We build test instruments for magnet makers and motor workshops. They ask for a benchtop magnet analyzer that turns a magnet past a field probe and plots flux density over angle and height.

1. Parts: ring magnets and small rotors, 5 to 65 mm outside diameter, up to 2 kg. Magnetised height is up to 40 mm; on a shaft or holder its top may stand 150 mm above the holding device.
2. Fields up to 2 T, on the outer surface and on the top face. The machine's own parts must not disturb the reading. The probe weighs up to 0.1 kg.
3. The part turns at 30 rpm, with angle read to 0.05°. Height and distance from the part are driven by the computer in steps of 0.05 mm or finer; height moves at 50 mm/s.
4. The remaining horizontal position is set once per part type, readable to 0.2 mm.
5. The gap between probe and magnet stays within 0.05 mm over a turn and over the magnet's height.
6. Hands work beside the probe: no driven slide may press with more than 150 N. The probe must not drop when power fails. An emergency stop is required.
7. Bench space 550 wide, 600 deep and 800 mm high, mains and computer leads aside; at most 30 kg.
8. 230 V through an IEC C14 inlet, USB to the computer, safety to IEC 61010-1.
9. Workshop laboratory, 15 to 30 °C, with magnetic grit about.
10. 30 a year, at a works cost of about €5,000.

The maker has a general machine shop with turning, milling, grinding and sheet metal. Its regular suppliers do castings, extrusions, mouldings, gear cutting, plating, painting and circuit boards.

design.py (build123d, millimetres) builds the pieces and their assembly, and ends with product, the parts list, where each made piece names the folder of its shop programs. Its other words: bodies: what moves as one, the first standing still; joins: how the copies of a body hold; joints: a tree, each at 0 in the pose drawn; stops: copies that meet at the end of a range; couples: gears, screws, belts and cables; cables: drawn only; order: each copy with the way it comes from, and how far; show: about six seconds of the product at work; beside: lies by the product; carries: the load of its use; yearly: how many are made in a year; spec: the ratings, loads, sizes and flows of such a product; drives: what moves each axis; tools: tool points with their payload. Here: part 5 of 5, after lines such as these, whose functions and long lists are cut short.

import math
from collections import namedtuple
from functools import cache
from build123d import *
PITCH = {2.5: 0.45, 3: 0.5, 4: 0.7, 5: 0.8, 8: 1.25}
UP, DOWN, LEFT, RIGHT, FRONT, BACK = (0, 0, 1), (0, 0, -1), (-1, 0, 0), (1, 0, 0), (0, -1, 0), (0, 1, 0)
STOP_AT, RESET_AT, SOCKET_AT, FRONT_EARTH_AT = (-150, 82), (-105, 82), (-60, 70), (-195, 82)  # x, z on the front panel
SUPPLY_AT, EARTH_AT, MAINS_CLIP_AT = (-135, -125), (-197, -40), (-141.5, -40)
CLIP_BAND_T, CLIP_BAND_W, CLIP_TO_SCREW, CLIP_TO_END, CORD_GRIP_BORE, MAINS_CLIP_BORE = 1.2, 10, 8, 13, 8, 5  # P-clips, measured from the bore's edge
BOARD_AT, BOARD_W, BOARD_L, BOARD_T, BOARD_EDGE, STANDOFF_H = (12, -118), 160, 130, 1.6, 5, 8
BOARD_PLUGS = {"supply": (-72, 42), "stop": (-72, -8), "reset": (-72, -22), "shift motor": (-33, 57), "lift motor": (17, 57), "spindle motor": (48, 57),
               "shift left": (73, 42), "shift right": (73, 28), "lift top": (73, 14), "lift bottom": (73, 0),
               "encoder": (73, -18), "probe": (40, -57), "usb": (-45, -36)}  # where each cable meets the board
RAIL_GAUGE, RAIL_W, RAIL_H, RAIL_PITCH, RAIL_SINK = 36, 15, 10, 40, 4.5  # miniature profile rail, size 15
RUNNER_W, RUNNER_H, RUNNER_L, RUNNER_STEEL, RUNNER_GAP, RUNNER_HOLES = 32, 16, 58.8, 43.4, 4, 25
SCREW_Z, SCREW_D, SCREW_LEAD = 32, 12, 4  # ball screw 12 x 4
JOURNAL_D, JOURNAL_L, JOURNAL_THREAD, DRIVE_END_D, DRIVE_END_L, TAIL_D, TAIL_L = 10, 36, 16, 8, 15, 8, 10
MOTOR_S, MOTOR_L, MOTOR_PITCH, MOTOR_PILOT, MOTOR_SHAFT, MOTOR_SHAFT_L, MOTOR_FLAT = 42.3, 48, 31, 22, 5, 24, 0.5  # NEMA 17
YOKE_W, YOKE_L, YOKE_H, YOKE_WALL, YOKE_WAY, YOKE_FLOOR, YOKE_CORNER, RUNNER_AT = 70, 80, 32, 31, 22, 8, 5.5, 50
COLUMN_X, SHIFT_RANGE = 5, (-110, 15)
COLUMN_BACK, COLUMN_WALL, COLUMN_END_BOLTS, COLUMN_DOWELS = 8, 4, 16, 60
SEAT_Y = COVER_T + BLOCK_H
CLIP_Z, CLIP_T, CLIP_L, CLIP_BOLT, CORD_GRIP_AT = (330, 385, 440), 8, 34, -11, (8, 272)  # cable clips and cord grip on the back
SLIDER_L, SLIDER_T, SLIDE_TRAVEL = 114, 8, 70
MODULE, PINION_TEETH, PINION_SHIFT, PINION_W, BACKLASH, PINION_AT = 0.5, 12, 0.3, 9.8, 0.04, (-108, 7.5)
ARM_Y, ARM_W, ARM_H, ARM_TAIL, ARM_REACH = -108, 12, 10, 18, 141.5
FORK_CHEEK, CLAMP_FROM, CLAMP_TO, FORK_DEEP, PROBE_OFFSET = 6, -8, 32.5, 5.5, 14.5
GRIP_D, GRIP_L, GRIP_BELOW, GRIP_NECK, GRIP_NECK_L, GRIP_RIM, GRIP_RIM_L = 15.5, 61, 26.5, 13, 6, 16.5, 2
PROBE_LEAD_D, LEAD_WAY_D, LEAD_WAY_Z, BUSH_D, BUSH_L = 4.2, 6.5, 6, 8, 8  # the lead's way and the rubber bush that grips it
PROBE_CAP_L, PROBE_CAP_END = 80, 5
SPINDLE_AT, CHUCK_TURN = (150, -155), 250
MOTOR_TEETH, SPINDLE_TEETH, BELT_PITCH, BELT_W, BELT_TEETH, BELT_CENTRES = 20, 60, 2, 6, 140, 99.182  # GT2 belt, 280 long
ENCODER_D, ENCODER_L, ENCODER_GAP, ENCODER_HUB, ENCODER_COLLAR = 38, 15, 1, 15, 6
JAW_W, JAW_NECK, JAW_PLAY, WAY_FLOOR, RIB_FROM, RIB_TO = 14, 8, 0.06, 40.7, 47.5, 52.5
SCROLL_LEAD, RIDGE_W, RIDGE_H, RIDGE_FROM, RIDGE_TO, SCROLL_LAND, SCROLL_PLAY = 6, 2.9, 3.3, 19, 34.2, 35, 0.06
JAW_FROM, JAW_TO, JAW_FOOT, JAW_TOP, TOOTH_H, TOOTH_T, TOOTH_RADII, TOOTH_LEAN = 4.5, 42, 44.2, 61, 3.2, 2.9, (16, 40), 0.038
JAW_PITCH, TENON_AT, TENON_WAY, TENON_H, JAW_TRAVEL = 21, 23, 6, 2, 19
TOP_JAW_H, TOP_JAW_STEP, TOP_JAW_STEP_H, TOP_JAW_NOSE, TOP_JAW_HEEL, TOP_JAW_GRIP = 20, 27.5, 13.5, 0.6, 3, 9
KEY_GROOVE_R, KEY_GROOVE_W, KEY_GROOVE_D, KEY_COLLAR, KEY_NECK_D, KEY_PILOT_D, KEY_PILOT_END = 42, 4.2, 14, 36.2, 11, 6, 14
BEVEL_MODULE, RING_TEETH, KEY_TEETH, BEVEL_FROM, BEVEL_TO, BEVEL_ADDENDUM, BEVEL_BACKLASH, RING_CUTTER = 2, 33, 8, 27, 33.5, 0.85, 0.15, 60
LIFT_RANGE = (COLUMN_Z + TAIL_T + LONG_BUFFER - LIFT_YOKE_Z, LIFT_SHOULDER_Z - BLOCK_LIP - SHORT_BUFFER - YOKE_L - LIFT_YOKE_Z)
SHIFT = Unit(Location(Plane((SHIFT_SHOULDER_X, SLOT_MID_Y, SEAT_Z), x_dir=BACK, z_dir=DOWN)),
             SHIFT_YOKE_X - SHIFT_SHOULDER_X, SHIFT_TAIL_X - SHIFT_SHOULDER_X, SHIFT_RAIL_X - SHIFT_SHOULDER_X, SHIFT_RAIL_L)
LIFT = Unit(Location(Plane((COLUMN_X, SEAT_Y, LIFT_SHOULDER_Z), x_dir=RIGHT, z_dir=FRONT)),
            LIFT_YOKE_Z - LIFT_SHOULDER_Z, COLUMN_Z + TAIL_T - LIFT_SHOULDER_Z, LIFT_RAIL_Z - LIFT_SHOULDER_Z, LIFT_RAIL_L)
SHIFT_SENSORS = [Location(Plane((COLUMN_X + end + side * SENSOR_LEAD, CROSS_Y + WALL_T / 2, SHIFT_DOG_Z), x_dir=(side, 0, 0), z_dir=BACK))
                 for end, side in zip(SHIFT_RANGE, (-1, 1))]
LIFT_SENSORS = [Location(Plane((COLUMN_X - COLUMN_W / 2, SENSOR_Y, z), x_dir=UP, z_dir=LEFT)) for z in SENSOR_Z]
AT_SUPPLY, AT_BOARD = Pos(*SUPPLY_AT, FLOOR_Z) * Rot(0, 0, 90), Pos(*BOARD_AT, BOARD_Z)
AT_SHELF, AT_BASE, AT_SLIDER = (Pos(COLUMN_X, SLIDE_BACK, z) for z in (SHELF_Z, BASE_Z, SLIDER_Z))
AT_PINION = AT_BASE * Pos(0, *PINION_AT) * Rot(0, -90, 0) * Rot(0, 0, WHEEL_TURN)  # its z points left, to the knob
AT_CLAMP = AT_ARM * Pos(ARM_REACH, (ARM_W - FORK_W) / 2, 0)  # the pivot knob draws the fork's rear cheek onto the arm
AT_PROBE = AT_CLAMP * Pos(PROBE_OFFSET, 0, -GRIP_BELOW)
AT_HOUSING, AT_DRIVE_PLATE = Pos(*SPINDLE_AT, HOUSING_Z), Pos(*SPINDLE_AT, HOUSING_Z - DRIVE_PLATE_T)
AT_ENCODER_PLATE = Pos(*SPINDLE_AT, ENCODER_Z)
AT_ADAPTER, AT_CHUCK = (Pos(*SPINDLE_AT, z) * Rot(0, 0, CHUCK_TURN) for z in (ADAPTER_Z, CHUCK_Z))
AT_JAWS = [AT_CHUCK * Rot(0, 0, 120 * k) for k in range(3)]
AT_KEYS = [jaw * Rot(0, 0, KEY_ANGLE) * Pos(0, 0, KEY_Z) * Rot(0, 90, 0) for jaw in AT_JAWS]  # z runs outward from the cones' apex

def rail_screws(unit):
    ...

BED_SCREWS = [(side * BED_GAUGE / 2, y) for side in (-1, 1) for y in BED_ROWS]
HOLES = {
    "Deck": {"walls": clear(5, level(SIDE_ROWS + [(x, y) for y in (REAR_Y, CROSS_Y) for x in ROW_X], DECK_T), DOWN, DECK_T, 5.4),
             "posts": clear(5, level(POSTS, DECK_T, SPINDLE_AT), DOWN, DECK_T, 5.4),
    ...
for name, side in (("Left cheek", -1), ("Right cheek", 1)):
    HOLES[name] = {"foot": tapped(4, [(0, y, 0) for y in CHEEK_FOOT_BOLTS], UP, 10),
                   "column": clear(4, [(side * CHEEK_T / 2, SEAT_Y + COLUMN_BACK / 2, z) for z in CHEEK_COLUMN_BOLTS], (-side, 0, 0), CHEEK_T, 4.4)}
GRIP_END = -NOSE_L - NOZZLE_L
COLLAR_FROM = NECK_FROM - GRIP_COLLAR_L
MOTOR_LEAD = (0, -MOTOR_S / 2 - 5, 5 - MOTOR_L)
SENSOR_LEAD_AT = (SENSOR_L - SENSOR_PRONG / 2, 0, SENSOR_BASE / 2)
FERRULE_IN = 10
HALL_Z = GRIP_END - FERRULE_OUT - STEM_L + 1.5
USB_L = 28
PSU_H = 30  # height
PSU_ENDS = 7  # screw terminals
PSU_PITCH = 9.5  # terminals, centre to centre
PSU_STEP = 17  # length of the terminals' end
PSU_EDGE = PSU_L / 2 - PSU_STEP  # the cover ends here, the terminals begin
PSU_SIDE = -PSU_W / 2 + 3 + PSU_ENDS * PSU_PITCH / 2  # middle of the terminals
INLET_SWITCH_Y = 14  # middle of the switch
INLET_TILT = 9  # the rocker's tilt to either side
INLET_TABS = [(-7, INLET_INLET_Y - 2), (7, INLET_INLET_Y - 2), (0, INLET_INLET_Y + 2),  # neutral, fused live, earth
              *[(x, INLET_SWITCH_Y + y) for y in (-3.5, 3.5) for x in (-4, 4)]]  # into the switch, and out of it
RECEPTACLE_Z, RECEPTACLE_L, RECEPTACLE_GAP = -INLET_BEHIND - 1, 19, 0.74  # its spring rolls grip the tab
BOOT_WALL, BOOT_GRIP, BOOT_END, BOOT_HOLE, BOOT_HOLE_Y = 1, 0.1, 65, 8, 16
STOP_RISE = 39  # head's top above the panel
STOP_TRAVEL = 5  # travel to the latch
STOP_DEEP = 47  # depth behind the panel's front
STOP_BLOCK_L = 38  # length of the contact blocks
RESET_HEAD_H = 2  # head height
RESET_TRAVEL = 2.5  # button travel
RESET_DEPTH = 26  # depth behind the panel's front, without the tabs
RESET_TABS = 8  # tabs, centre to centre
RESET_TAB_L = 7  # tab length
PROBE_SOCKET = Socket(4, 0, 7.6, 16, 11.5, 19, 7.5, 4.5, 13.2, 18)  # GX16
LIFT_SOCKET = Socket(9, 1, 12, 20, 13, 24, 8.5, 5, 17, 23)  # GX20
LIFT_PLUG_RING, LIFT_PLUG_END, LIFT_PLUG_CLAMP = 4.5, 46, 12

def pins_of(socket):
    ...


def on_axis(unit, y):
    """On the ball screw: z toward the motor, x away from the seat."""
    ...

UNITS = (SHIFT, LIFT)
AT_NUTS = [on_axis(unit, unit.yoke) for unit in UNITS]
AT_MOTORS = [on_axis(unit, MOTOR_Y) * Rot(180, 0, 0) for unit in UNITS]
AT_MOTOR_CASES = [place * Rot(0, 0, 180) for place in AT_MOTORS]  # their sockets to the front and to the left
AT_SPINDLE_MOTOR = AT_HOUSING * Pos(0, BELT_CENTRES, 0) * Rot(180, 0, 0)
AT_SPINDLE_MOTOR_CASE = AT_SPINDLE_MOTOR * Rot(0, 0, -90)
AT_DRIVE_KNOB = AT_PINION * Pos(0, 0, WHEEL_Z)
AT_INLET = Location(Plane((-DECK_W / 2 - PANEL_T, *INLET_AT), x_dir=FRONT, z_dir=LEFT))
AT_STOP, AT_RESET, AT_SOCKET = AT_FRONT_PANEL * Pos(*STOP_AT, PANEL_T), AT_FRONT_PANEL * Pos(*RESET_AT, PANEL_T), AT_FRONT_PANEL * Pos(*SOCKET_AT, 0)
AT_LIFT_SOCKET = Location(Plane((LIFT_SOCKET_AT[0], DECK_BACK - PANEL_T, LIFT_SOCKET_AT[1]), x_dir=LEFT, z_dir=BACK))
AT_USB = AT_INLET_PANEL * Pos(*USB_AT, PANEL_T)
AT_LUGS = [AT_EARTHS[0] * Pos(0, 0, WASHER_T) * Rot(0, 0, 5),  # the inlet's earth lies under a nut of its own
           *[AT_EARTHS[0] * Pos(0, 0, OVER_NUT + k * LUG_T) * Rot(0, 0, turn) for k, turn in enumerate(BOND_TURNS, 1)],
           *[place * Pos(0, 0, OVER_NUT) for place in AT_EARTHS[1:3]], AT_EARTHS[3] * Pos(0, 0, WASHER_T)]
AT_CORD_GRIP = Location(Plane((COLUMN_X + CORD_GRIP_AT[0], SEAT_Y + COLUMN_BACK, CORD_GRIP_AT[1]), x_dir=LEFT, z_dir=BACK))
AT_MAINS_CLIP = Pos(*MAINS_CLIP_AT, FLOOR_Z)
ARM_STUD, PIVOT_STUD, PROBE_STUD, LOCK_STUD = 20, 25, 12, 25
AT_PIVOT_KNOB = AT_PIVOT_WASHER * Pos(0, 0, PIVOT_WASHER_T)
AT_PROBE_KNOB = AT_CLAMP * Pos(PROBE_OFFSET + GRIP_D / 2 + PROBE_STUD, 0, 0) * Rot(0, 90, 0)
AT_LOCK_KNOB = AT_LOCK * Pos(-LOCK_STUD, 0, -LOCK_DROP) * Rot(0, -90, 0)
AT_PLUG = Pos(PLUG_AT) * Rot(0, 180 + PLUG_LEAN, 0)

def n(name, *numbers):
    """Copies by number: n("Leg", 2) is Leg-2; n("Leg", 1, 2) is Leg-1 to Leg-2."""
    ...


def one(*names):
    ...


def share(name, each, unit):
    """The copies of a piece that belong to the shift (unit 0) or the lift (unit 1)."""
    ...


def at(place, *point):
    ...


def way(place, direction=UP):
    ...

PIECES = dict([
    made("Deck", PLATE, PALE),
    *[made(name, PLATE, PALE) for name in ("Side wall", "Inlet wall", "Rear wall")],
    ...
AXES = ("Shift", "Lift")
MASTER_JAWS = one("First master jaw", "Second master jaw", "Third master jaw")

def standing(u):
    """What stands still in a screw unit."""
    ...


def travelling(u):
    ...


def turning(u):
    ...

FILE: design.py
BODIES = {
    "base": one("Deck"),
    "shift screw": turning(0),
    "column": travelling(0) + standing(1) + one("Saddle", "Shift dog", "Column foot", "Left cheek", "Right cheek", "Column", "Column cover", "Lift brake")
    + one("Cord grip", "Cord grip washer", "Cord grip screw") + n("Leg dowel", 1, 4) + n("Column dowel", 1, 2)
    + n("Saddle screw", 1, 8) + n("Leg", 1, 2) + n("Long sleeve", 1, 2) + n("Shift dog screw", 1, 2) + n("Column foot screw", 1, 12) + n("Cheek screw", 1, 6)
    + n("Cover screw", 1, 4) + n("Cable clip", 1, 3) + n("Clip screw", 1, 3),
    "lift screw": turning(1),
    "carriage": travelling(1) + one("Table", "Lift dog", "Carriage plate", "Bracket flange", "Bracket upright", "Shelf", "Slide base", "Gib", "Stop screw", "Sleeve", "Sleeve screw", "Vernier")
    + n("Scale screw", 3, 4) + n("Lead clip", 3) + n("Lead clip screw", 3)
    + [c for name in ("Table screw", "Carriage screw", "Flange screw", "Upright screw", "Slide base screw", "Gib screw", "Gib nut") for c in n(name, 1, 4)]
    + [c for name in ("Short sleeve", "Lift dog screw", "Shelf screw", "Table dowel", "Bracket dowel", "Slide dowel") for c in n(name, 1, 2)],
    "slide pinion": one("Pinion shaft", "Drive knob", "Drive knob screw"),
    "slider": one("Slider", "Rack", "Lock block", "Arm block", "Arm", "Arm knob", "Scale", "Pivot sleeve", "Pivot washer", "Pivot washer screw")
    + one("Probe plug")
    + [c for name in ("Rack screw", "Lock block screw", "Arm block screw", "Scale screw", "Lead clip", "Lead clip screw") for c in n(name, 1, 2)],
    "lock knob": one("Lock knob"),
    "clamp": one("Probe clamp"),
    "pivot knob": one("Pivot knob"),
    "probe knob": one("Probe knob"),
    "probe": one("Probe grip", "Hall stem", "Probe bush", "Probe bush screw", "Cap ring"),
    "cap": one("Probe cap"),
    "spindle": one("Spindle", "Inner spacer", "Spindle nut", "Spindle pulley", "Spindle pulley screw", "Encoder hub", "Encoder hub screw", "Chuck adapter", "Chuck body", "Chuck cover")
    + n("Spindle bearing inner", 1, 2) + n("Truing screw", 1, 4) + [c for name in ("Adapter screw", "Chuck screw", "Pinion pin", "Chuck cover screw") for c in n(name, 1, 3)],
    "spindle rotor": one("Spindle motor shaft", "Motor pulley", "Motor pulley screw"),
    "scroll": one("Scroll"),
    **{f"chuck pinion {k}": n("Chuck pinion", k) for k in (1, 2, 3)},
    **{f"jaw {k}": [MASTER_JAWS[k - 1]] + n("Top jaw", k) + n("Jaw screw", 2 * k - 1, 2 * k) for k in (1, 2, 3)},
    "stop head": one("Stop head"),
    "reset button": one("Reset button"),
    "rocker": one("Mains rocker"),
}


def joint(name, kind, on, moves, place, axis=UP, **more):
    return {"name": name, "type": kind, "on": on, "moves": moves, "at": at(place), "axis": way(place, axis), **more}


def knob_joint(name, on, place, m, stud):
    return joint(name, "screw", on, name, place, pitch=PITCH[m], range=[0, 360 * math.ceil(stud / PITCH[m])], comes_out=True)


SCROLL_TURN, KEY_RATIO, SLIDE_RATIO = JAW_TRAVEL / SCROLL_LEAD * 360, RING_TEETH / KEY_TEETH, math.pi * MODULE * PINION_TEETH / 360
SWIVEL_RANGE, PROBE_DOWN, PROBE_UP = (-90, 90), COLLAR_FROM - GRIP_BELOW - ARM_H / 2, GRIP_BELOW + ARM_H / 2
JOINTS = [
    joint("spindle", "hinge", "base", "spindle", AT_HOUSING),
    joint("spindle rotor", "hinge", "base", "spindle rotor", AT_SPINDLE_MOTOR, DOWN),
    joint("shift", "slide", "base", "column", AT_NUTS[0], range=list(SHIFT_RANGE)),
    joint("shift screw", "hinge", "base", "shift screw", on_axis(SHIFT, 0)),
    joint("lift", "slide", "column", "carriage", AT_NUTS[1], range=list(LIFT_RANGE), after={"shift": -80}),  # all the way down only beside the chuck
    joint("lift screw", "hinge", "column", "lift screw", on_axis(LIFT, 0)),
    joint("slide", "slide", "carriage", "slider", AT_SLIDER * Pos(0, -SLIDER_L / 2, 0), FRONT, range=[0, SLIDE_TRAVEL], after={"lock knob": 180}, holds_by=one("Lock knob", "Slide base")),
    joint("slide pinion", "hinge", "carriage", "slide pinion", AT_PINION, DOWN, range=[0, SLIDE_TRAVEL / SLIDE_RATIO], after={"lock knob": 180}),
    knob_joint("lock knob", "slider", AT_LOCK_KNOB, 4, LOCK_STUD),
    joint("swivel", "hinge", "slider", "clamp", AT_CLAMP, BACK, range=list(SWIVEL_RANGE), after={"pivot knob": 180}, holds_by=one("Probe clamp", "Arm")),
    knob_joint("pivot knob", "slider", AT_PIVOT_KNOB, 5, PIVOT_STUD),
    joint("probe", "turn-slide", "clamp", "probe", AT_CLAMP * Pos(PROBE_OFFSET, 0, 0), range={"slide": [-PROBE_DOWN, PROBE_UP], "turn": [-180, 180]},
          comes_out=True, after={"probe knob": 180}, holds_by=one("Probe knob", "Probe grip")),
    knob_joint("probe knob", "clamp", AT_PROBE_KNOB, 5, PROBE_STUD),
    joint("cap", "slide", "probe", "cap", AT_PROBE, DOWN, range=[0, PROBE_CAP_L], comes_out=True, holds_by=one("Probe cap", "Cap ring")),
    joint("scroll", "hinge", "spindle", "scroll", AT_CHUCK * Pos(0, 0, SCROLL_LAND), DOWN, range=[0, SCROLL_TURN]),
    *[joint(f"chuck pinion {k + 1}", "hinge", "spindle", f"chuck pinion {k + 1}", AT_KEYS[k] * Pos(0, 0, KEY_COLLAR), range=[0, SCROLL_TURN * KEY_RATIO]) for k in range(3)],
    *[joint(f"jaw {k + 1}", "slide", "spindle", f"jaw {k + 1}", AT_JAWS[k] * Pos(TENON_AT, 0, RIB_FROM), RIGHT, range=[0, JAW_TRAVEL]) for k in range(3)],
    joint("stop", "slide", "base", "stop head", AT_STOP * Pos(0, 0, STOP_RISE), DOWN, range=[0, STOP_TRAVEL]),
    joint("reset", "slide", "base", "reset button", AT_RESET * Pos(0, 0, RESET_HEAD_H), DOWN, range=[0, RESET_TRAVEL]),
    joint("mains switch", "hinge", "base", "rocker", AT_INLET * Pos(0, INLET_SWITCH_Y, 2), BACK, range=[0, 2 * INLET_TILT]),
]
COUPLES = [
    {"follows": "spindle rotor", "drive": "spindle", "between": one("Motor pulley", "Spindle pulley"), "belt": "Belt-1"},
    *[{"follows": f"{axis.lower()} screw", "drive": axis.lower(), "ratio": -360 / SCREW_LEAD, "between": one(f"{axis} screw", f"{axis} nut"), "unit": True} for axis in AXES],
    {"follows": "slide", "drive": "slide pinion", "ratio": SLIDE_RATIO, "between": one("Rack", "Pinion shaft")},
    {"follows": "scroll", "drive": "chuck pinion 1", "ratio": 1 / KEY_RATIO, "between": one("Scroll", "Chuck pinion")},
    *[{"follows": f"chuck pinion {k}", "drive": "scroll", "ratio": KEY_RATIO, "between": n("Chuck pinion", k) + one("Scroll")} for k in (2, 3)],
    *[{"follows": f"jaw {k}", "drive": "scroll", "ratio": SCROLL_LEAD / 360, "between": [MASTER_JAWS[k - 1], "Scroll-1"]} for k in (1, 2, 3)],
]
STOPS = [
    *[{"joint": axis.lower(), "at": end, "between": share("Yoke", 1, u) + share(buffer, 2, u)[:1]}
      for u, (axis, ends) in enumerate(zip(AXES, (SHIFT_RANGE, LIFT_RANGE))) for end, buffer in zip(ends, ("Long buffer", "Short buffer"))],
    {"joint": "slide", "at": 0, "between": one("Slider", "Bracket upright")},
    {"joint": "slide", "at": SLIDE_TRAVEL, "between": one("Lock block", "Stop screw")},
]
PINNED = [(n("Bed dowel", 1, 2), "Deck-1"), *[(share(f"{name} dowel", 2, k), f"{name}-{k + 1}") for name in ("Yoke", "Leg") for k in (0, 1)], (n("Column dowel", 1, 2), "Column-1"),
          (n("Table dowel", 1, 2), "Table-1"), (n("Bracket dowel", 1, 2), "Bracket upright-1"), (n("Slide dowel", 1, 2), "Slide base-1")]
JOINS = [
    ["Hall stem-1", "Probe grip-1", "glue"],  # against its shoulder; the probe is turned in its clamp to the field's peak
    ["Probe bush-1", "Probe grip-1", "glue"],  # and to the lead, which it relieves
    *[[f"{name} insert-1", f"{name} shell-1", "crimp"] for name in ("Socket", "Lift socket")],  # as sold
    *[[pin, piece, "press"] for pins, piece in PINNED for pin in pins],
    *[[receptacle, "Mains inlet-1", "press"] for receptacle in n("Receptacle", 1, len(INLET_TABS))],
    ["Terminal cover-1", "Power supply-1", "clamp"],
    ["Inlet boot-1", "Mains inlet-1", "clamp"],
    ["Boot tie-1", "Inlet boot-1", "tie"],
    *[[f"Tail bearing inner-{u + 1}", f"{axis} screw-1", "press"] for u, axis in enumerate(AXES)],  # a ground k5 seat, between shoulder and circlip
]


def put(copies, source, travel=40, **more):
    return {"put": copies if isinstance(copies, list) else [copies], "from": list(source), "travel": travel, **more}


def group(name, steps, source, travel, **more):
    return [{"group": name, "steps": steps}, put(f"@{name}", source, travel, **more)]


def screw_unit(u):
    """The steps that build a screw unit on its seat."""
    unit, axis = UNITS[u], AXES[u]
    top, motor, tail = way(unit.place), way(unit.place, BACK), way(unit.place, FRONT)
    rail = list(zip(n(f"{axis} rail screw", 1, len(rail_screws(unit))), rail_screws(unit)))
    covered = [name for name, (x, y) in rail if abs(y - unit.yoke - RUNNER_AT) < RUNNER_L / 2 + 4]
    aside = {runner: [2 * RAIL_PITCH * v for v in tail] for runner in n(f"{axis} runner", 1, 2)}
    mine = lambda name, each=1: share(name, each, u)
    return [
        *[put(n(f"{axis} rail", k) + n(f"{axis} runner", k), top, 70) for k in (1, 2)],
        put([name for name, _ in rail if name not in covered], top, 20), put(covered, top, 20, aside=aside),
        *group(f"{axis} yoke", [{"put": mine("Yoke")}, put(mine("Yoke dowel", 2), top, 10)], top, 60), put(mine("Runner screw", 8), top),
        *group(f"{axis} ball screw", [{"put": one(f"{axis} screw", f"{axis} nut")}, put(mine("Tail bearing inner") + mine("Tail bearing outer"), tail, 20),
                                      put(mine("Circlip"), tail, 10)], tail, JOURNAL_L + DRIVE_END_L - unit.yoke + 10),
        put(mine("Nut screw", 4), tail, 25),
        *group(f"{axis} bearing block", [{"put": mine("Bearing block")}, put(mine("Short buffer", 2), tail, 15), put(mine("Screw shim"), motor, 25),
                                         *[put([inner, outer], motor, 25) for inner, outer in zip(mine("Fixed bearing inner", 2), mine("Fixed bearing outer", 2))],
                                         put(mine("Bearing cap"), motor, 10), put(mine("Cap screw", 4), motor, 15)], motor, 70),
        put(mine("Screw spacer"), motor), put(mine("Lock nut"), motor), put(mine("Bearing block screw", 2), top, 70),
        *group(f"{axis} tail block", [{"put": mine("Tail block")}, put(mine("Long buffer", 2), motor, 15)], tail, 30),
        put(mine("Tail block screw", 2), top, 70),
        put(mine("Coupling"), motor, 20), put(n("Coupling screw", u + 1), top, 15),
        *group(f"{axis} motor", [{"put": mine("Motor plate")}, put(one(f"{axis} motor", f"{axis} motor shaft") + one("Lift brake")[:u], motor, 30),
                                 put(mine("Motor screw", 4), tail, 20)], motor, 20),
        put(mine("Motor plate screw", 2), top, 70), put(n("Coupling screw", u + 3), top, 15),
    ]


def bearing(k):
    return n("Spindle bearing inner", k) + n("Spindle bearing outer", k)


def panel_earth(k, outside, inside):
    stack = n("Earth washer", k + 1) + n("Earth nut", 2 * k + 1) + n("Earth lug", k + 5) + n("Earth nut", 2 * k + 2)
    return [put(n("Panel stud", k), outside, 15), *[put(name, inside, 15) for name in stack]]


def socket_steps(name, outside, inside):
    return [put(one(f"{name} shell", f"{name} insert", f"{name} pins"), inside, 30), put(f"{name} nut-1", outside, 20)]


ORDER = [
    {"put": one("Deck")},
    put(n("Bed dowel", 1, 2), DOWN, 10), put("Bed-1", DOWN, 10), put(n("Bed screw", 1, len(BED_SCREWS)), DOWN, 25),
    *screw_unit(0),
    put("Saddle-1", DOWN, 10), put(n("Saddle screw", 1, 4), DOWN, 20), put(n("Long sleeve", 1, 2), DOWN, 10), put("Shift dog-1", DOWN, 10), put(n("Shift dog screw", 1, 2), DOWN, 20),
    put("Earth washer-4", DOWN, 10), put("Earth lug-8", DOWN, 10), put("Earth screw-1", DOWN, 15),
    *group("spindle housing", [{"put": one("Spindle housing")}, put("Spindle shim-1", DOWN, 70), put(bearing(1), DOWN, 70), put("Spindle-1", UP, 120), put("Inner spacer-1", DOWN, 110), put("Outer spacer-1", DOWN, 110),
                               put(bearing(2), DOWN, 70), put("Spindle nut-1", DOWN, 60)], DOWN, 40),
    put(n("Housing screw", 1, 4), DOWN, 20), put(n("Post", 1, 2), DOWN, 10), put(n("Deck screw", 19, 20), UP, 20),
    *group("drive plate", [{"put": one("Drive plate")}, put(one("Spindle motor", "Spindle motor shaft"), UP, 30), put(n("Spindle motor screw", 1, 4), DOWN, 15)], DOWN, 110),
    put(n("Drive plate screw", 1, 4), DOWN, 20), put(n("Post screw", 1, 2), DOWN, 20),
    # The endless belt is looped over both pulleys, and tightened afterwards by the motor's slots
    *group("belt drive", [{"put": one("Spindle pulley", "Motor pulley")}, {"put": one("Belt"), "in_place": "wound"}], DOWN, 50),
    put(one("Spindle pulley screw", "Motor pulley screw"), RIGHT, 15), put(n("Pillar", 1, 2), DOWN, 15),
    put("Encoder plate-1", DOWN, 30), put(n("Encoder plate screw", 1, 2), DOWN, 15), put(one("Encoder", "Encoder hub", "Encoder tether"), DOWN, 30),
    put("Encoder hub screw-1", RIGHT, 15), put(n("Encoder washer", 1, 2), DOWN, 20), put(n("Encoder screw", 1, 2), DOWN, 25),
    *group("cross wall", [{"put": one("Cross wall")}, put(n("Sensor", 1, 2), BACK, 10), put(n("Sensor screw", 1, 4), BACK, 15)], DOWN, 110),
    *group("rear wall", [{"put": one("Rear wall")}, *socket_steps("Lift socket", BACK, FRONT)], BACK, 20), put("Side wall-1", RIGHT, 20), put("Inlet wall-1", LEFT, 20),
    put(n("Deck screw", 1, 18), UP, 20), put(n("Corner screw", 1, 4), RIGHT, 25), put(n("Corner screw", 5, 8), LEFT, 25),
    # The column is built and cabled on the bench. It is dowelled and screwed to its foot first; each cheek is drawn against it, and only then screwed to the foot.
    *group("lift", [{"put": one("Column")}, put(n("Column dowel", 1, 2), DOWN, 10), *screw_unit(1),
                    *group("table", [{"put": one("Table")}, put(n("Table dowel", 1, 2), FRONT, 10)], FRONT, 30), put(n("Table screw", 1, 4), FRONT, 20),
                    put("Column cover-1", FRONT, 20), put(n("Cover screw", 1, 4), FRONT, 15), put(n("Sensor", 3, 4), LEFT, 10), put(n("Sensor screw", 5, 8), LEFT, 15),
                    put(n("Short sleeve", 1, 2), LEFT, 10), put("Lift dog-1", LEFT, 20), put(n("Lift dog screw", 1, 2), LEFT, 15),
                    put(n("Cable clip", 1, 3), BACK, 10), put(n("Clip screw", 1, 3), BACK, 20), *[put(name, BACK, 20) for name in one("Cord grip", "Cord grip washer", "Cord grip screw")],
                    *group("foot", [{"put": one("Column foot")},
                                    *[step for k in (1, 2) for step in group(f"leg {k}", [{"put": n("Leg", k)}, put(n("Leg dowel", 2 * k - 1), DOWN, 10), put(n("Leg dowel", 2 * k), UP, 10)], DOWN, 10)],
                                    put(n("Column foot screw", 1, 4), UP, 25)], DOWN, 10),
                    put(n("Column foot screw", 11, 12), DOWN, 25), put("Left cheek-1", LEFT, 10), put(n("Cheek screw", 1, 3), LEFT, 20),
                    put("Right cheek-1", RIGHT, 10), put(n("Cheek screw", 4, 6), RIGHT, 20), put(n("Column foot screw", 5, 10), DOWN, 25)], UP, 90),
    # The lift is set parallel to the spindle, both ways, against a square on the spindle's ground flange. Foil between legs and saddle takes up the error; it is left out
    put(n("Saddle screw", 5, 8), DOWN, 20), put("Lift plug-1", BACK, 20),
    *group("inlet panel", [{"put": one("Inlet panel")}, put(one("Mains inlet", "Mains rocker"), LEFT), put(n("Inlet screw", 1, 2), LEFT, 15), put(n("Inlet nut", 1, 2), RIGHT, 15),
                           put("USB socket-1", RIGHT, 10), put(n("USB screw", 1, 2), LEFT, 15), *panel_earth(1, LEFT, RIGHT), put(n("Receptacle", 1, len(INLET_TABS)), RIGHT, 15),
                           put("Inlet boot-1", RIGHT, 50), {"put": one("Boot tie"), "in_place": "tied"}], LEFT, 70),
    put(n("Inlet panel screw", 1, 4), LEFT, 15),
    # The floor is wired while it lies open beside the box, on its leads' service loops; then it is shut.
    *group("floor", [{"put": one("Floor")}, put(n("Rubber foot", 1, 4), DOWN, 10), put(n("Foot screw", 1, 4), DOWN, 25), put(n("Foot nut", 1, 4), UP, 15),
                     put("Power supply-1", UP, 10), put(n("Supply screw", 1, 4), DOWN, 10), put(n("Standoff", 1, 6), UP, 10), put(n("Board screw", 1, 6), DOWN, 10),
                     put("Control board-1", UP, 10), put(n("Board screw", 7, 12), UP, 10), put("Earth stud-1", DOWN, 20),
                     *[put(name, UP, 20) for name in one("Earth washer", "Earth lug", "Earth nut") + n("Earth lug", 2, 5) + n("Earth nut", 2)],
                     put("Cord grip screw-2", DOWN, 15), *[put(name, UP, 15) for name in ("Mains clip-1", "Cord grip washer-2", "Cord grip nut-1", "Terminal cover-1")]], DOWN, 40),
    put(n("Floor screw", 1, 12), DOWN, 20),
    # The board's other leads are plugged in through the open front; those of stop, reset and probe socket last, while the panel stands off on its service loops.
    *group("front panel", [{"put": one("Front panel")}, put(one("Stop body", "Stop head"), FRONT, 30), put("Stop nut-1", BACK, 20), put("Stop contacts-1", BACK, 20),
                           put(one("Reset body", "Reset button"), FRONT, 40), put("Reset nut-1", BACK, 40), *socket_steps("Socket", FRONT, BACK), *panel_earth(2, FRONT, BACK)], FRONT, 60),
    put(n("Front panel screw", 1, 4), FRONT, 15),
    put("Carriage plate-1", FRONT, 20), put(n("Carriage screw", 1, 4), FRONT, 20), put("Lead clip-3", RIGHT, 10), put("Lead clip screw-3", RIGHT, 15),
    *group("bracket", [{"put": one("Bracket upright")}, put("Shelf-1", FRONT, 10), put(n("Shelf screw", 1, 2), BACK, 60),
                       put(n("Bracket dowel", 1, 2), BACK, 10), put("Bracket flange-1", BACK, 20), put(n("Upright screw", 1, 4), BACK, 20)], FRONT, 20),
    put(n("Flange screw", 1, 4), FRONT, 20),
    *group("hand slide", [{"put": one("Slide base")}, put(n("Slide dowel", 1, 2), DOWN, 10), put("Pinion shaft-1", LEFT, 45), put("Sleeve-1", LEFT, 55), put("Sleeve screw-1", DOWN, 10),
                          put("Drive knob-1", LEFT, 20), put("Drive knob screw-1", way(AT_DRIVE_KNOB, RIGHT), 10),
                          *group("slider", [{"put": one("Slider")}, put("Rack-1", DOWN, 15), put(n("Rack screw", 1, 2), UP, 15)], BACK, 125),
                          put("Gib-1", FRONT, 130), put(n("Gib screw", 1, 4), RIGHT, 15), put(n("Gib nut", 1, 4), RIGHT, 10), put("Stop screw-1", LEFT, 10),
                          put("Scale-1", RIGHT, 10), put("Vernier-1", RIGHT, 10), put(n("Scale screw", 1, 4), RIGHT, 10)], UP, 10),
    put(n("Slide base screw", 1, 4), DOWN, 20), put("Lock block-1", LEFT, 20), put(n("Lock block screw", 1, 2), LEFT, 35), put("Lock knob-1", LEFT, 30),
    put("Arm block-1", UP, 10), put(n("Arm block screw", 1, 2), UP, 30),
    *group("arm", [{"put": one("Arm")}, put(n("Lead clip", 1, 2), BACK, 10), put(n("Lead clip screw", 1, 2), BACK, 15)], UP, 15), put("Arm knob-1", UP, 25),

    put("Probe clamp-1", RIGHT, 20), *[put(name, BACK, 20) for name in one("Pivot sleeve", "Pivot washer", "Pivot washer screw")], put("Pivot knob-1", BACK, 30),
    put("Chuck adapter-1", UP, 25), put(n("Adapter screw", 1, 3), UP, 25),
    *[put(n("Truing screw", k), way(AT_ADAPTER, -hole.way), 15) for k, hole in enumerate(HOLES["Chuck adapter"]["true"], 1)],
    put(one("Chuck body", "Scroll", "Chuck cover") + MASTER_JAWS + [c for name in ("Chuck pinion", "Pinion pin", "Chuck cover screw") for c in n(name, 1, 3)], UP, 10),
    put(n("Chuck screw", 1, 3), UP, 100), *[put(jaw, UP, 10) for jaw in n("Top jaw", 1, 3)], put(n("Jaw screw", 1, 6), UP, 30),
    *group("probe", [{"put": one("Probe grip")}, put("Hall stem-1", DOWN, 15), put("Probe bush-1", UP, 10), put("Probe bush screw-1", FRONT, 10),
                     put("Cap ring-1", DOWN, 70), put("Probe cap-1", DOWN, 80)], UP, 115),
    put("Probe knob-1", RIGHT, 15), put("Probe plug-1", DOWN, 20), put("Chuck key-1", UP, 20), put("Holder blank-1", UP, 20),
]


def cable(d, finish, start, end, *runs):
    """A cable through runs of (body, points); start and end are its directions at the two ends."""
    points = [(body, Vector(p)) for body, run in runs for p in run]
    ways = [Vector(start), *((b[1] - m[1]).normalized() + (m[1] - a[1]).normalized() for a, m, b in zip(points, points[1:], points[2:])), Vector(end)]
    return {"d": d, "finish": finish, "through": [[body, list(p), list(w.normalized())] for (body, p), w in zip(points, ways)]}


def to_board(plug, lean=(0, 10)):
    """The last points of a cable that comes down into its plug on the board."""
    x, y, z = at(AT_BOARD, *BOARD_PLUGS[plug], BOARD_T)
    return [(x + lean[0], y + lean[1], z + 34), (x, y, z + 14), (x, y, z)]


def terminal(k, out=0):
    """Screw k of the supply, or a point in front of it: +24 V twice, 0 V twice, earth, neutral, live."""
    return at(AT_SUPPLY, PSU_EDGE + PSU_STEP / 2 + out, PSU_SIDE + (k + 0.5 - PSU_ENDS / 2) * PSU_PITCH, PSU_H - 9.5)


BUNDLE = {"lift motor": (1.5, 0), "lift top": (-1.9, 1.55), "lift bottom": (-1.9, -1.55)}  # where each cable lies in the cord grip and in the plug's clamp


def in_the_clips(x):
    return [(x, SEAT_Y + COLUMN_BACK + 2.8, z + dz) for z in reversed(CLIP_Z) for dz in (8, -8)]


def down_the_column(plug, loop):
    """Through the cord grip, and out in a bow at the lower right."""
    u, v = BUNDLE[plug]
    bow = [(58, 108 + loop, 209), (72, 110 + loop, 193), (66, 116 + loop, 173)] if loop else [(68, 108, 212), (82, 110, 194), (73, 116, 172)]
    return [*[at(AT_CORD_GRIP, u, y, CLIP_BAND_T + CORD_GRIP_BORE / 2 + v) for y in (9, 0, -9)], (19 + loop, 85 + loop, 243), (42, 104 + loop, 224), *bow]


def behind_the_box(plug, loop):
    """The loop that hangs free for the shift's travel, and ends in the lift's plug."""
    u, v = BUNDLE[plug]
    return [(56 - loop, 130 + loop, 156), (44 - loop, 156 + loop, 125), (50 - loop, 190 + loop, 92), (72 - loop, 212 + loop, 62), (100, 207 + loop, 50 + v),
            *[at(AT_LIFT_SOCKET, u, v, LIFT_PLUG_END + z) for z in (22, 4, -LIFT_PLUG_CLAMP)]]


def from_the_socket(k):
    return [at(AT_LIFT_SOCKET, *pins_of(LIFT_SOCKET)[k], -LIFT_SOCKET.back - LIFT_SOCKET.cup - z) for z in (0, 12)]


def on_tab(k, behind=0):
    return at(AT_INLET, *INLET_TABS[k], RECEPTACLE_Z - RECEPTACLE_L - behind)


def mains_loop(k, u, v):
    """From tab k, through the boot's hole at (u, v), and round a service loop over the supply."""
    bend = [at(AT_INLET, 0, 2, -54)] if INLET_TABS[k][1] < 0 else []
    loop = [(-140, -66, 91), (-124, -68, 94), (-108, -80, 98), (-98, -98, 86), (-92, -88, 62), (-100, -56, 58), (-122, -34, 66), (-138, -28, 52)]
    return [on_tab(k, -5), on_tab(k), *bend, *[at(AT_INLET, u, BOOT_HOLE_Y + v, z - BOOT_END) for z in (1, -5)], *[(x + 2 * u, y - 2 * u, z + 2 * v) for x, y, z in loop]]


def through_the_clip(u):
    return [(MAINS_CLIP_AT[0] + 2 * u, -27, 29), *[at(AT_MAINS_CLIP, u, y, CLIP_BAND_T + MAINS_CLIP_BORE / 2) for y in (5, -5)]]


def earth_lead(start, end, *points):
    """From one earth lug to another."""
    return cable(2.2, GREEN_YELLOW, way(AT_LUGS[start], RIGHT), way(AT_LUGS[end], LEFT), ("base", [at(AT_LUGS[start], *LUG_MOUTH), *points, at(AT_LUGS[end], *LUG_MOUTH)]))


def hank(x, z, radius):
    """One turn of the probe's cable round its own loops."""
    return [(x + 2 * k, -70 - radius * math.sin(k * math.pi / 2), z - radius * math.cos(k * math.pi / 2)) for k in range(4)]


LUG_MOUTH, GREEN_YELLOW = (15.5, 0, 1.5), "#9acd32 plastic"
PANEL_LOOPS = {"stop": [(-124, -142, 92), (-142, -136, 96), (-168, -136, 92), (-176, -134, 74), (-160, -132, 60), (-110, -131, 60)],
               "reset": [(-70, -160, 98), (-32, -160, 104), (-10, -160, 90), (-24, -161, 75), (-46, -159, 71)],
               "probe": [(-15, -183, 76), (28, -183, 98), (56, -182, 106), (76, -181, 96), (76, -180, 76)]}  # service loops: the front panel stands off the box while its leads are plugged in
DRIVER_AMPS = {"Spindle": 1.7, "Shift": 0.5, "Lift": 0.4}  # the lift's weight adds to its push
# Rails: mains, fused and switched at the inlet, feeds the supply: 24 V, 4.5 A. The board makes 5 V, 1 A from it, and a quiet 5 V, 15 mA for the Hall sensor; with the mains off, USB keeps only the first alive.
# Earth: from the inlet to the floor's stud, and from there by a lead each to the supply, both panels and the deck, whose screws bond the walls. These leads, live and neutral have service loops.
# Stop: its closed contact feeds the coil of relay K1, which pulls in only with the reset button and then holds itself. K1's other contact and the soft-start transistor Q2, in series,
# feed the three drivers and the brake. Pressed, the stop opens both, and the brake closes; released, it starts nothing.
# Shift, lift and spindle motors: TMC2209 drivers A2, A3 and A4, by the three motor cables. Brake: transistor Q1, 0.17 A, by two more cores of the lift's cable.
# Four slotted sensors and the spindle's encoder: 5 V and inputs of the controller A1, each by its own lead.
# The column's three cables end in one plug at the rear wall: four pins for the motor, two for the brake, four for the sensors.
# Hall sensor: a steady 5 mA from U5, and the 24-bit converter U2 with ranges of 2 T, 500, 125 and 31 mT, by the probe socket. As drawn the probe is parked, with its plug out;
# in use its lead lies in the clips on arm and carriage, and drops to the socket on the left, 210 from the chuck's axis.
CABLES = [
    *[cable(2.2, colour, RIGHT, LEFT, ("base", [on_tab(k, -5), on_tab(k), at(AT_INLET, 5.5 * side, -2.5, -57), on_tab(k + 3), on_tab(k + 3, -5)]))
      for colour, k, side in (("blue plastic", 0, -1), ("brown plastic", 1, 1))],
    cable(2.2, "blue plastic", RIGHT, FRONT, ("base", [*mains_loop(5, -1.3, 0.9), *through_the_clip(1.2), (-141, -52.5, 27), terminal(5, 9), terminal(5)])),
    cable(2.2, "brown plastic", RIGHT, FRONT, ("base", [*mains_loop(6, 1.3, 0.9), *through_the_clip(-1.2), (-147, -52.5, 27), terminal(6, 9), terminal(6)])),
    cable(2.2, GREEN_YELLOW, RIGHT, way(AT_LUGS[0], LEFT), ("base", [*mains_loop(2, 0, -1.5), (-153, -30, 30), (-167, -36, 18), at(AT_LUGS[0], *LUG_MOUTH)])),
    cable(2.2, GREEN_YELLOW, way(AT_LUGS[1], RIGHT), FRONT, ("base", [at(AT_LUGS[1], *LUG_MOUTH), (-172, -49, 25), (-160, -45, 38), (-145, -42, 43), (-134, -48, 38), terminal(4, 9), terminal(4)])),
    earth_lead(2, 5, (-182.5, -25, 31), (-187, -31, 41), (-191, -50, 42), (-191, -100, 42), (-191, -135, 46), (-191, -150, 66), (-191, -138, 90), (-195, -110, 96), (-206, -93, 92), (-214.5, -90, 82)),
    earth_lead(3, 6, (-202, -75, 24), (-203, -150, 24), (-203, -172, 36), (-203, -160, 52), (-203, -135, 62), (-203, -128, 85), (-203, -150, 102), (-203, -176, 92), (-201, -184, 66), (-197, -194, 50)),
    earth_lead(4, 7, (-168, -34, 29), (-160, -31, 50), (-150, -32, 80), (-135, -45, 108), (-122, -80, 110), (-128, -120, 110), (-148, -130, 110), (-160, -105, 110), (-158, -65, 110), (-166, -43, 116)),
    *[cable(2.2, colour, BACK, DOWN, ("base", [terminal(k), terminal(k, 9), (terminal(k)[0] + 8, 3 * k - 49, 38), (-78, -44 + 2 * k, 46 + k), *[(x, y + k * 2.5 - 2.5, z) for x, y, z in to_board("supply", (-4, 8))]]))
      for colour, k in (("red plastic", 0), ("black plastic", 2))],
    *[cable(1.8, "yellow plastic", (0, 0, side), DOWN, ("base", [at(AT_STOP, 0, side * (STOP_BLOCK_L / 2 - 4), 8 - STOP_DEEP), (-146, -172, STOP_AT[1] + side * 26), (-130, -158, STOP_AT[1] + side * 22),
                                                               *[(x, y + side * 1.3, z + side * 1.3) for x, y, z in PANEL_LOOPS["stop"]],
                                                               *[(x, y + side * 1.3, z) for x, y, z in to_board("stop", (-12, -4))]])) for side in (-1, 1)],
    *[cable(1.8, "white plastic", BACK, DOWN, ("base", [at(AT_RESET, side * RESET_TABS / 2, 0, -RESET_DEPTH - RESET_TAB_L), (-98 + side * 3, -166 - side, 84),
                                                       *[(x, y - side * 1.3, z) for x, y, z in PANEL_LOOPS["reset"] + to_board("reset", (2, -10))]])) for side in (-1, 1)],
    cable(5, "black rubber", FRONT, DOWN, ("base", [at(AT_MOTOR_CASES[0], *MOTOR_LEAD), (180, 2, 72), (150, 0, 72), (115, -2, 72), (85, -20, 72), (40, -34, 72), (0, -38, 68), *to_board("shift motor", (4, 10))])),
    cable(5, "black rubber", LEFT, DOWN, ("base", [at(AT_SPINDLE_MOTOR_CASE, *MOTOR_LEAD), (98, -56, 106), *to_board("spindle motor", (6, 1))])),
    cable(3.5, "grey rubber", LEFT, DOWN, ("base", [at(AT_ENCODER_PLATE, -ENCODER_D / 2, 0, -10), (117, -156, 33), (108, -156, 43), (103, -153, 55), (93, -144, 60), (86, -137, 51), *to_board("encoder")[1:]])),
    cable(3, "grey rubber", LEFT, DOWN, ("base", [at(SHIFT_SENSORS[0], *SENSOR_LEAD_AT), (-148, -5.5, 45), (-146, -5.5, 63), (-128, -5.5, 72), (-100, -5.5, 74), (-80, -15, 76), (-55, -30, 80), (40, -44, 82),
                                                  *to_board("shift left", (-8, 6))])),
    cable(3, "grey rubber", RIGHT, DOWN, ("base", [at(SHIFT_SENSORS[1], *SENSOR_LEAD_AT), (64, -4, 40), (77, -11, 44), (84, -26, 45), (94, -56, 48), *to_board("shift right", (8, 10))])),
    cable(5, "black rubber", LEFT, FRONT,
          ("column", [at(AT_MOTOR_CASES[1], *MOTOR_LEAD), (-38, 36, 658), (-41, 45, 620), (-40, 47, 572), (-43, 47, 545), (-41, 56, 524), (-36, 76, 502), (-10, 80, 474),
                      *in_the_clips(4), *down_the_column("lift motor", 0)]), ("base", behind_the_box("lift motor", 0))),
    cable(2.5, "black rubber", LEFT, RIGHT, ("column", [at(AT_MOTORS[1], 0, MOTOR_S / 2 - 1, -MOTOR_L - 16), (-28, 31, 692), (-34, 28, 682), (-29, 26, 674), at(AT_MOTOR_CASES[1], 5, *MOTOR_LEAD[1:])])),
    cable(3, "grey rubber", UP, FRONT,
          ("column", [at(LIFT_SENSORS[1], *SENSOR_LEAD_AT), (-37.5, 41, 562), (-38, 58, 568), (-35.5, 76, 554), (-6, 76, 510), *in_the_clips(10), *down_the_column("lift top", 8)]),
          ("base", behind_the_box("lift top", 8))),
    cable(3, "grey rubber", UP, FRONT,
          ("column", [at(LIFT_SENSORS[0], *SENSOR_LEAD_AT), (-37, 40, 272), (-37, 55, 287), (-36.5, 71, 296), (-28, 80, 303), (-14, 84, 309), (8, 84, 306), (16, 76, 294), *down_the_column("lift bottom", 4)]),
          ("base", behind_the_box("lift bottom", 4))),
    cable(5, "black rubber", FRONT, DOWN, ("base", [*from_the_socket(7), (103, 50, 52), (98, 10, 54), (92, -16, 58), (76, -34, 60), (50, -42, 62), *to_board("lift motor", (6, 8))])),
    cable(3, "grey rubber", FRONT, DOWN, ("base", [*from_the_socket(4), (108, 50, 44), (102, 0, 47), (99, -30, 52), (98, -66, 58), *to_board("lift top", (8, 10))])),
    cable(3, "grey rubber", FRONT, DOWN, ("base", [*from_the_socket(1), (113, 50, 52), (106, 0, 51), (104, -30, 52), (103, -80, 58), *to_board("lift bottom", (10, 10))])),
    cable(3.5, "black rubber", BACK, DOWN, ("base", [at(AT_SOCKET, 0, 0, -PROBE_SOCKET.back - PROBE_SOCKET.cup), (-50, -184, 70), *PANEL_LOOPS["probe"], *to_board("probe", (6, -3))])),
    cable(4, "black rubber", RIGHT, DOWN, ("base", [at(AT_USB, 0, 0, USB_L), (-165, -108, 74), (-120, -114, 74), (-70, -120, 76), *to_board("usb", (-6, 10))])),
    cable(PROBE_LEAD_D, "black rubber", UP, way(AT_PLUG),
          ("probe", [at(AT_PROBE, 0, 0, z) for z in (GRIP_END + FERRULE_IN, GRIP_L - 6, GRIP_L - 2, GRIP_L + 0.5)]),
          ("slider", [(155, -104, 489.5), (140, -96, 481), (106, -90, 469), (72, -82, 461), (38, -72, 469), (-21, -48, 479), (-66, -45, 487), (-92, -45, 480), (-105, -45, 464), (-96, -46, 451),
                      (-69, -47, 449), (-35, -56, 454), (-5, -62, 463), (34, -72, 463), (62, -78, 455), (84, -76, 455), (109, -75, 479), (138, -74, 492), (151, -70, 483), (141, -68, 466),
                      (119, -68, 454), (87, -66, 450), (40, -65, 464), (-6, -42, 463), (-64, -35, 463), (-93, -35, 462), (-103, -37, 453), (-91, -39, 445), (-66, -40, 445), (-32, -44, 454),
                      (-8, -52, 460), (12, -58, 460), *hank(20, 467, 15), *hank(28, 468, 16), (37, -72, 453), (42, -86, 470), (46, -72, 481), (60, -62, 473), (74, -60, 462), (79, -60, 449),
                      (70, -60, 438), (50, -60, 438), (36, -58, 452), (42, -62, 472), (58, -70, 470), (68, -72, 450), (67, -70, 416), at(AT_PLUG, 0, 0, -10), at(AT_PLUG)])),
]

MOTOR_TORQUE, MOTOR_AMPS, SCREW_DRAG = 0.55, 2, 0.03  # N m with both phases at their rated current; N m that nut and bearings take


def drive(axis, gain, drag, speed, **more):
    """peak: the motor's torque at its driver's current, through the gearing at 90%; rated: 0.6 of it."""
    peak = (MOTOR_TORQUE * DRIVER_AMPS[axis] / MOTOR_AMPS / math.sqrt(2) - drag) * gain * 0.9
    return {"joint": axis.lower(), "by": one(f"{axis} motor", f"{axis} motor shaft"), "rated": round(0.6 * peak, 2), "peak": round(peak, 2), "speed": speed, **more}


product = {
    "name": "Benchtop magnet analyzer",
    "yearly": 30,
    "pieces": PIECES,
    "bodies": BODIES,
    "joins": JOINS,
    "joints": JOINTS,
    "stops": STOPS,
    "couples": COUPLES,
    "drives": [
        drive("Spindle", SPINDLE_TEETH / MOTOR_TEETH, 0.01, 180),
        drive("Shift", 2000 * math.pi / SCREW_LEAD, SCREW_DRAG, 20),
        drive("Lift", 2000 * math.pi / SCREW_LEAD, SCREW_DRAG, 50, brake=True),
    ],
    "tools": [{"on": "Hall stem-1", "at": at(AT_PROBE, 0, 0, HALL_Z), "payload_kg": 0.1},
              {"on": "Chuck body-1", "at": at(AT_CHUCK, 0, 0, JAW_TOP + TOP_JAW_H), "payload_kg": 2}],
    "carries": [{"on": n("Top jaw", 1, 3), "newtons": 20}],
    "beside": one("Chuck key", "Holder blank"),
    "cables": CABLES,
    "order": ORDER,
    "show": [
        {"move": {"lock knob": 180}, "seconds": 0.3},
        {"move": {"slide pinion": (ARM_Y - SPINDLE_AT[1]) / SLIDE_RATIO, "shift": -75, "chuck pinion 1": 1980}, "seconds": 1.2},
        {"move": {"lift": -100, "lock knob": 0}, "seconds": 1},
        {"move": {"shift": -40}, "seconds": 0.7},
        {"move": {"spindle": 450, "lift": -75}, "seconds": 2, "steady": True},
        {"move": {"spindle": 720, "lift": 0, "shift": 0}, "seconds": 1.3},
    ],
    "spec": {"grams": 25000,
             "volts": 230, "watts": 108,
             "mates": [["Chuck adapter-1", "PCD 84"], ["Motor plate-1", "NEMA 17"]]},
}
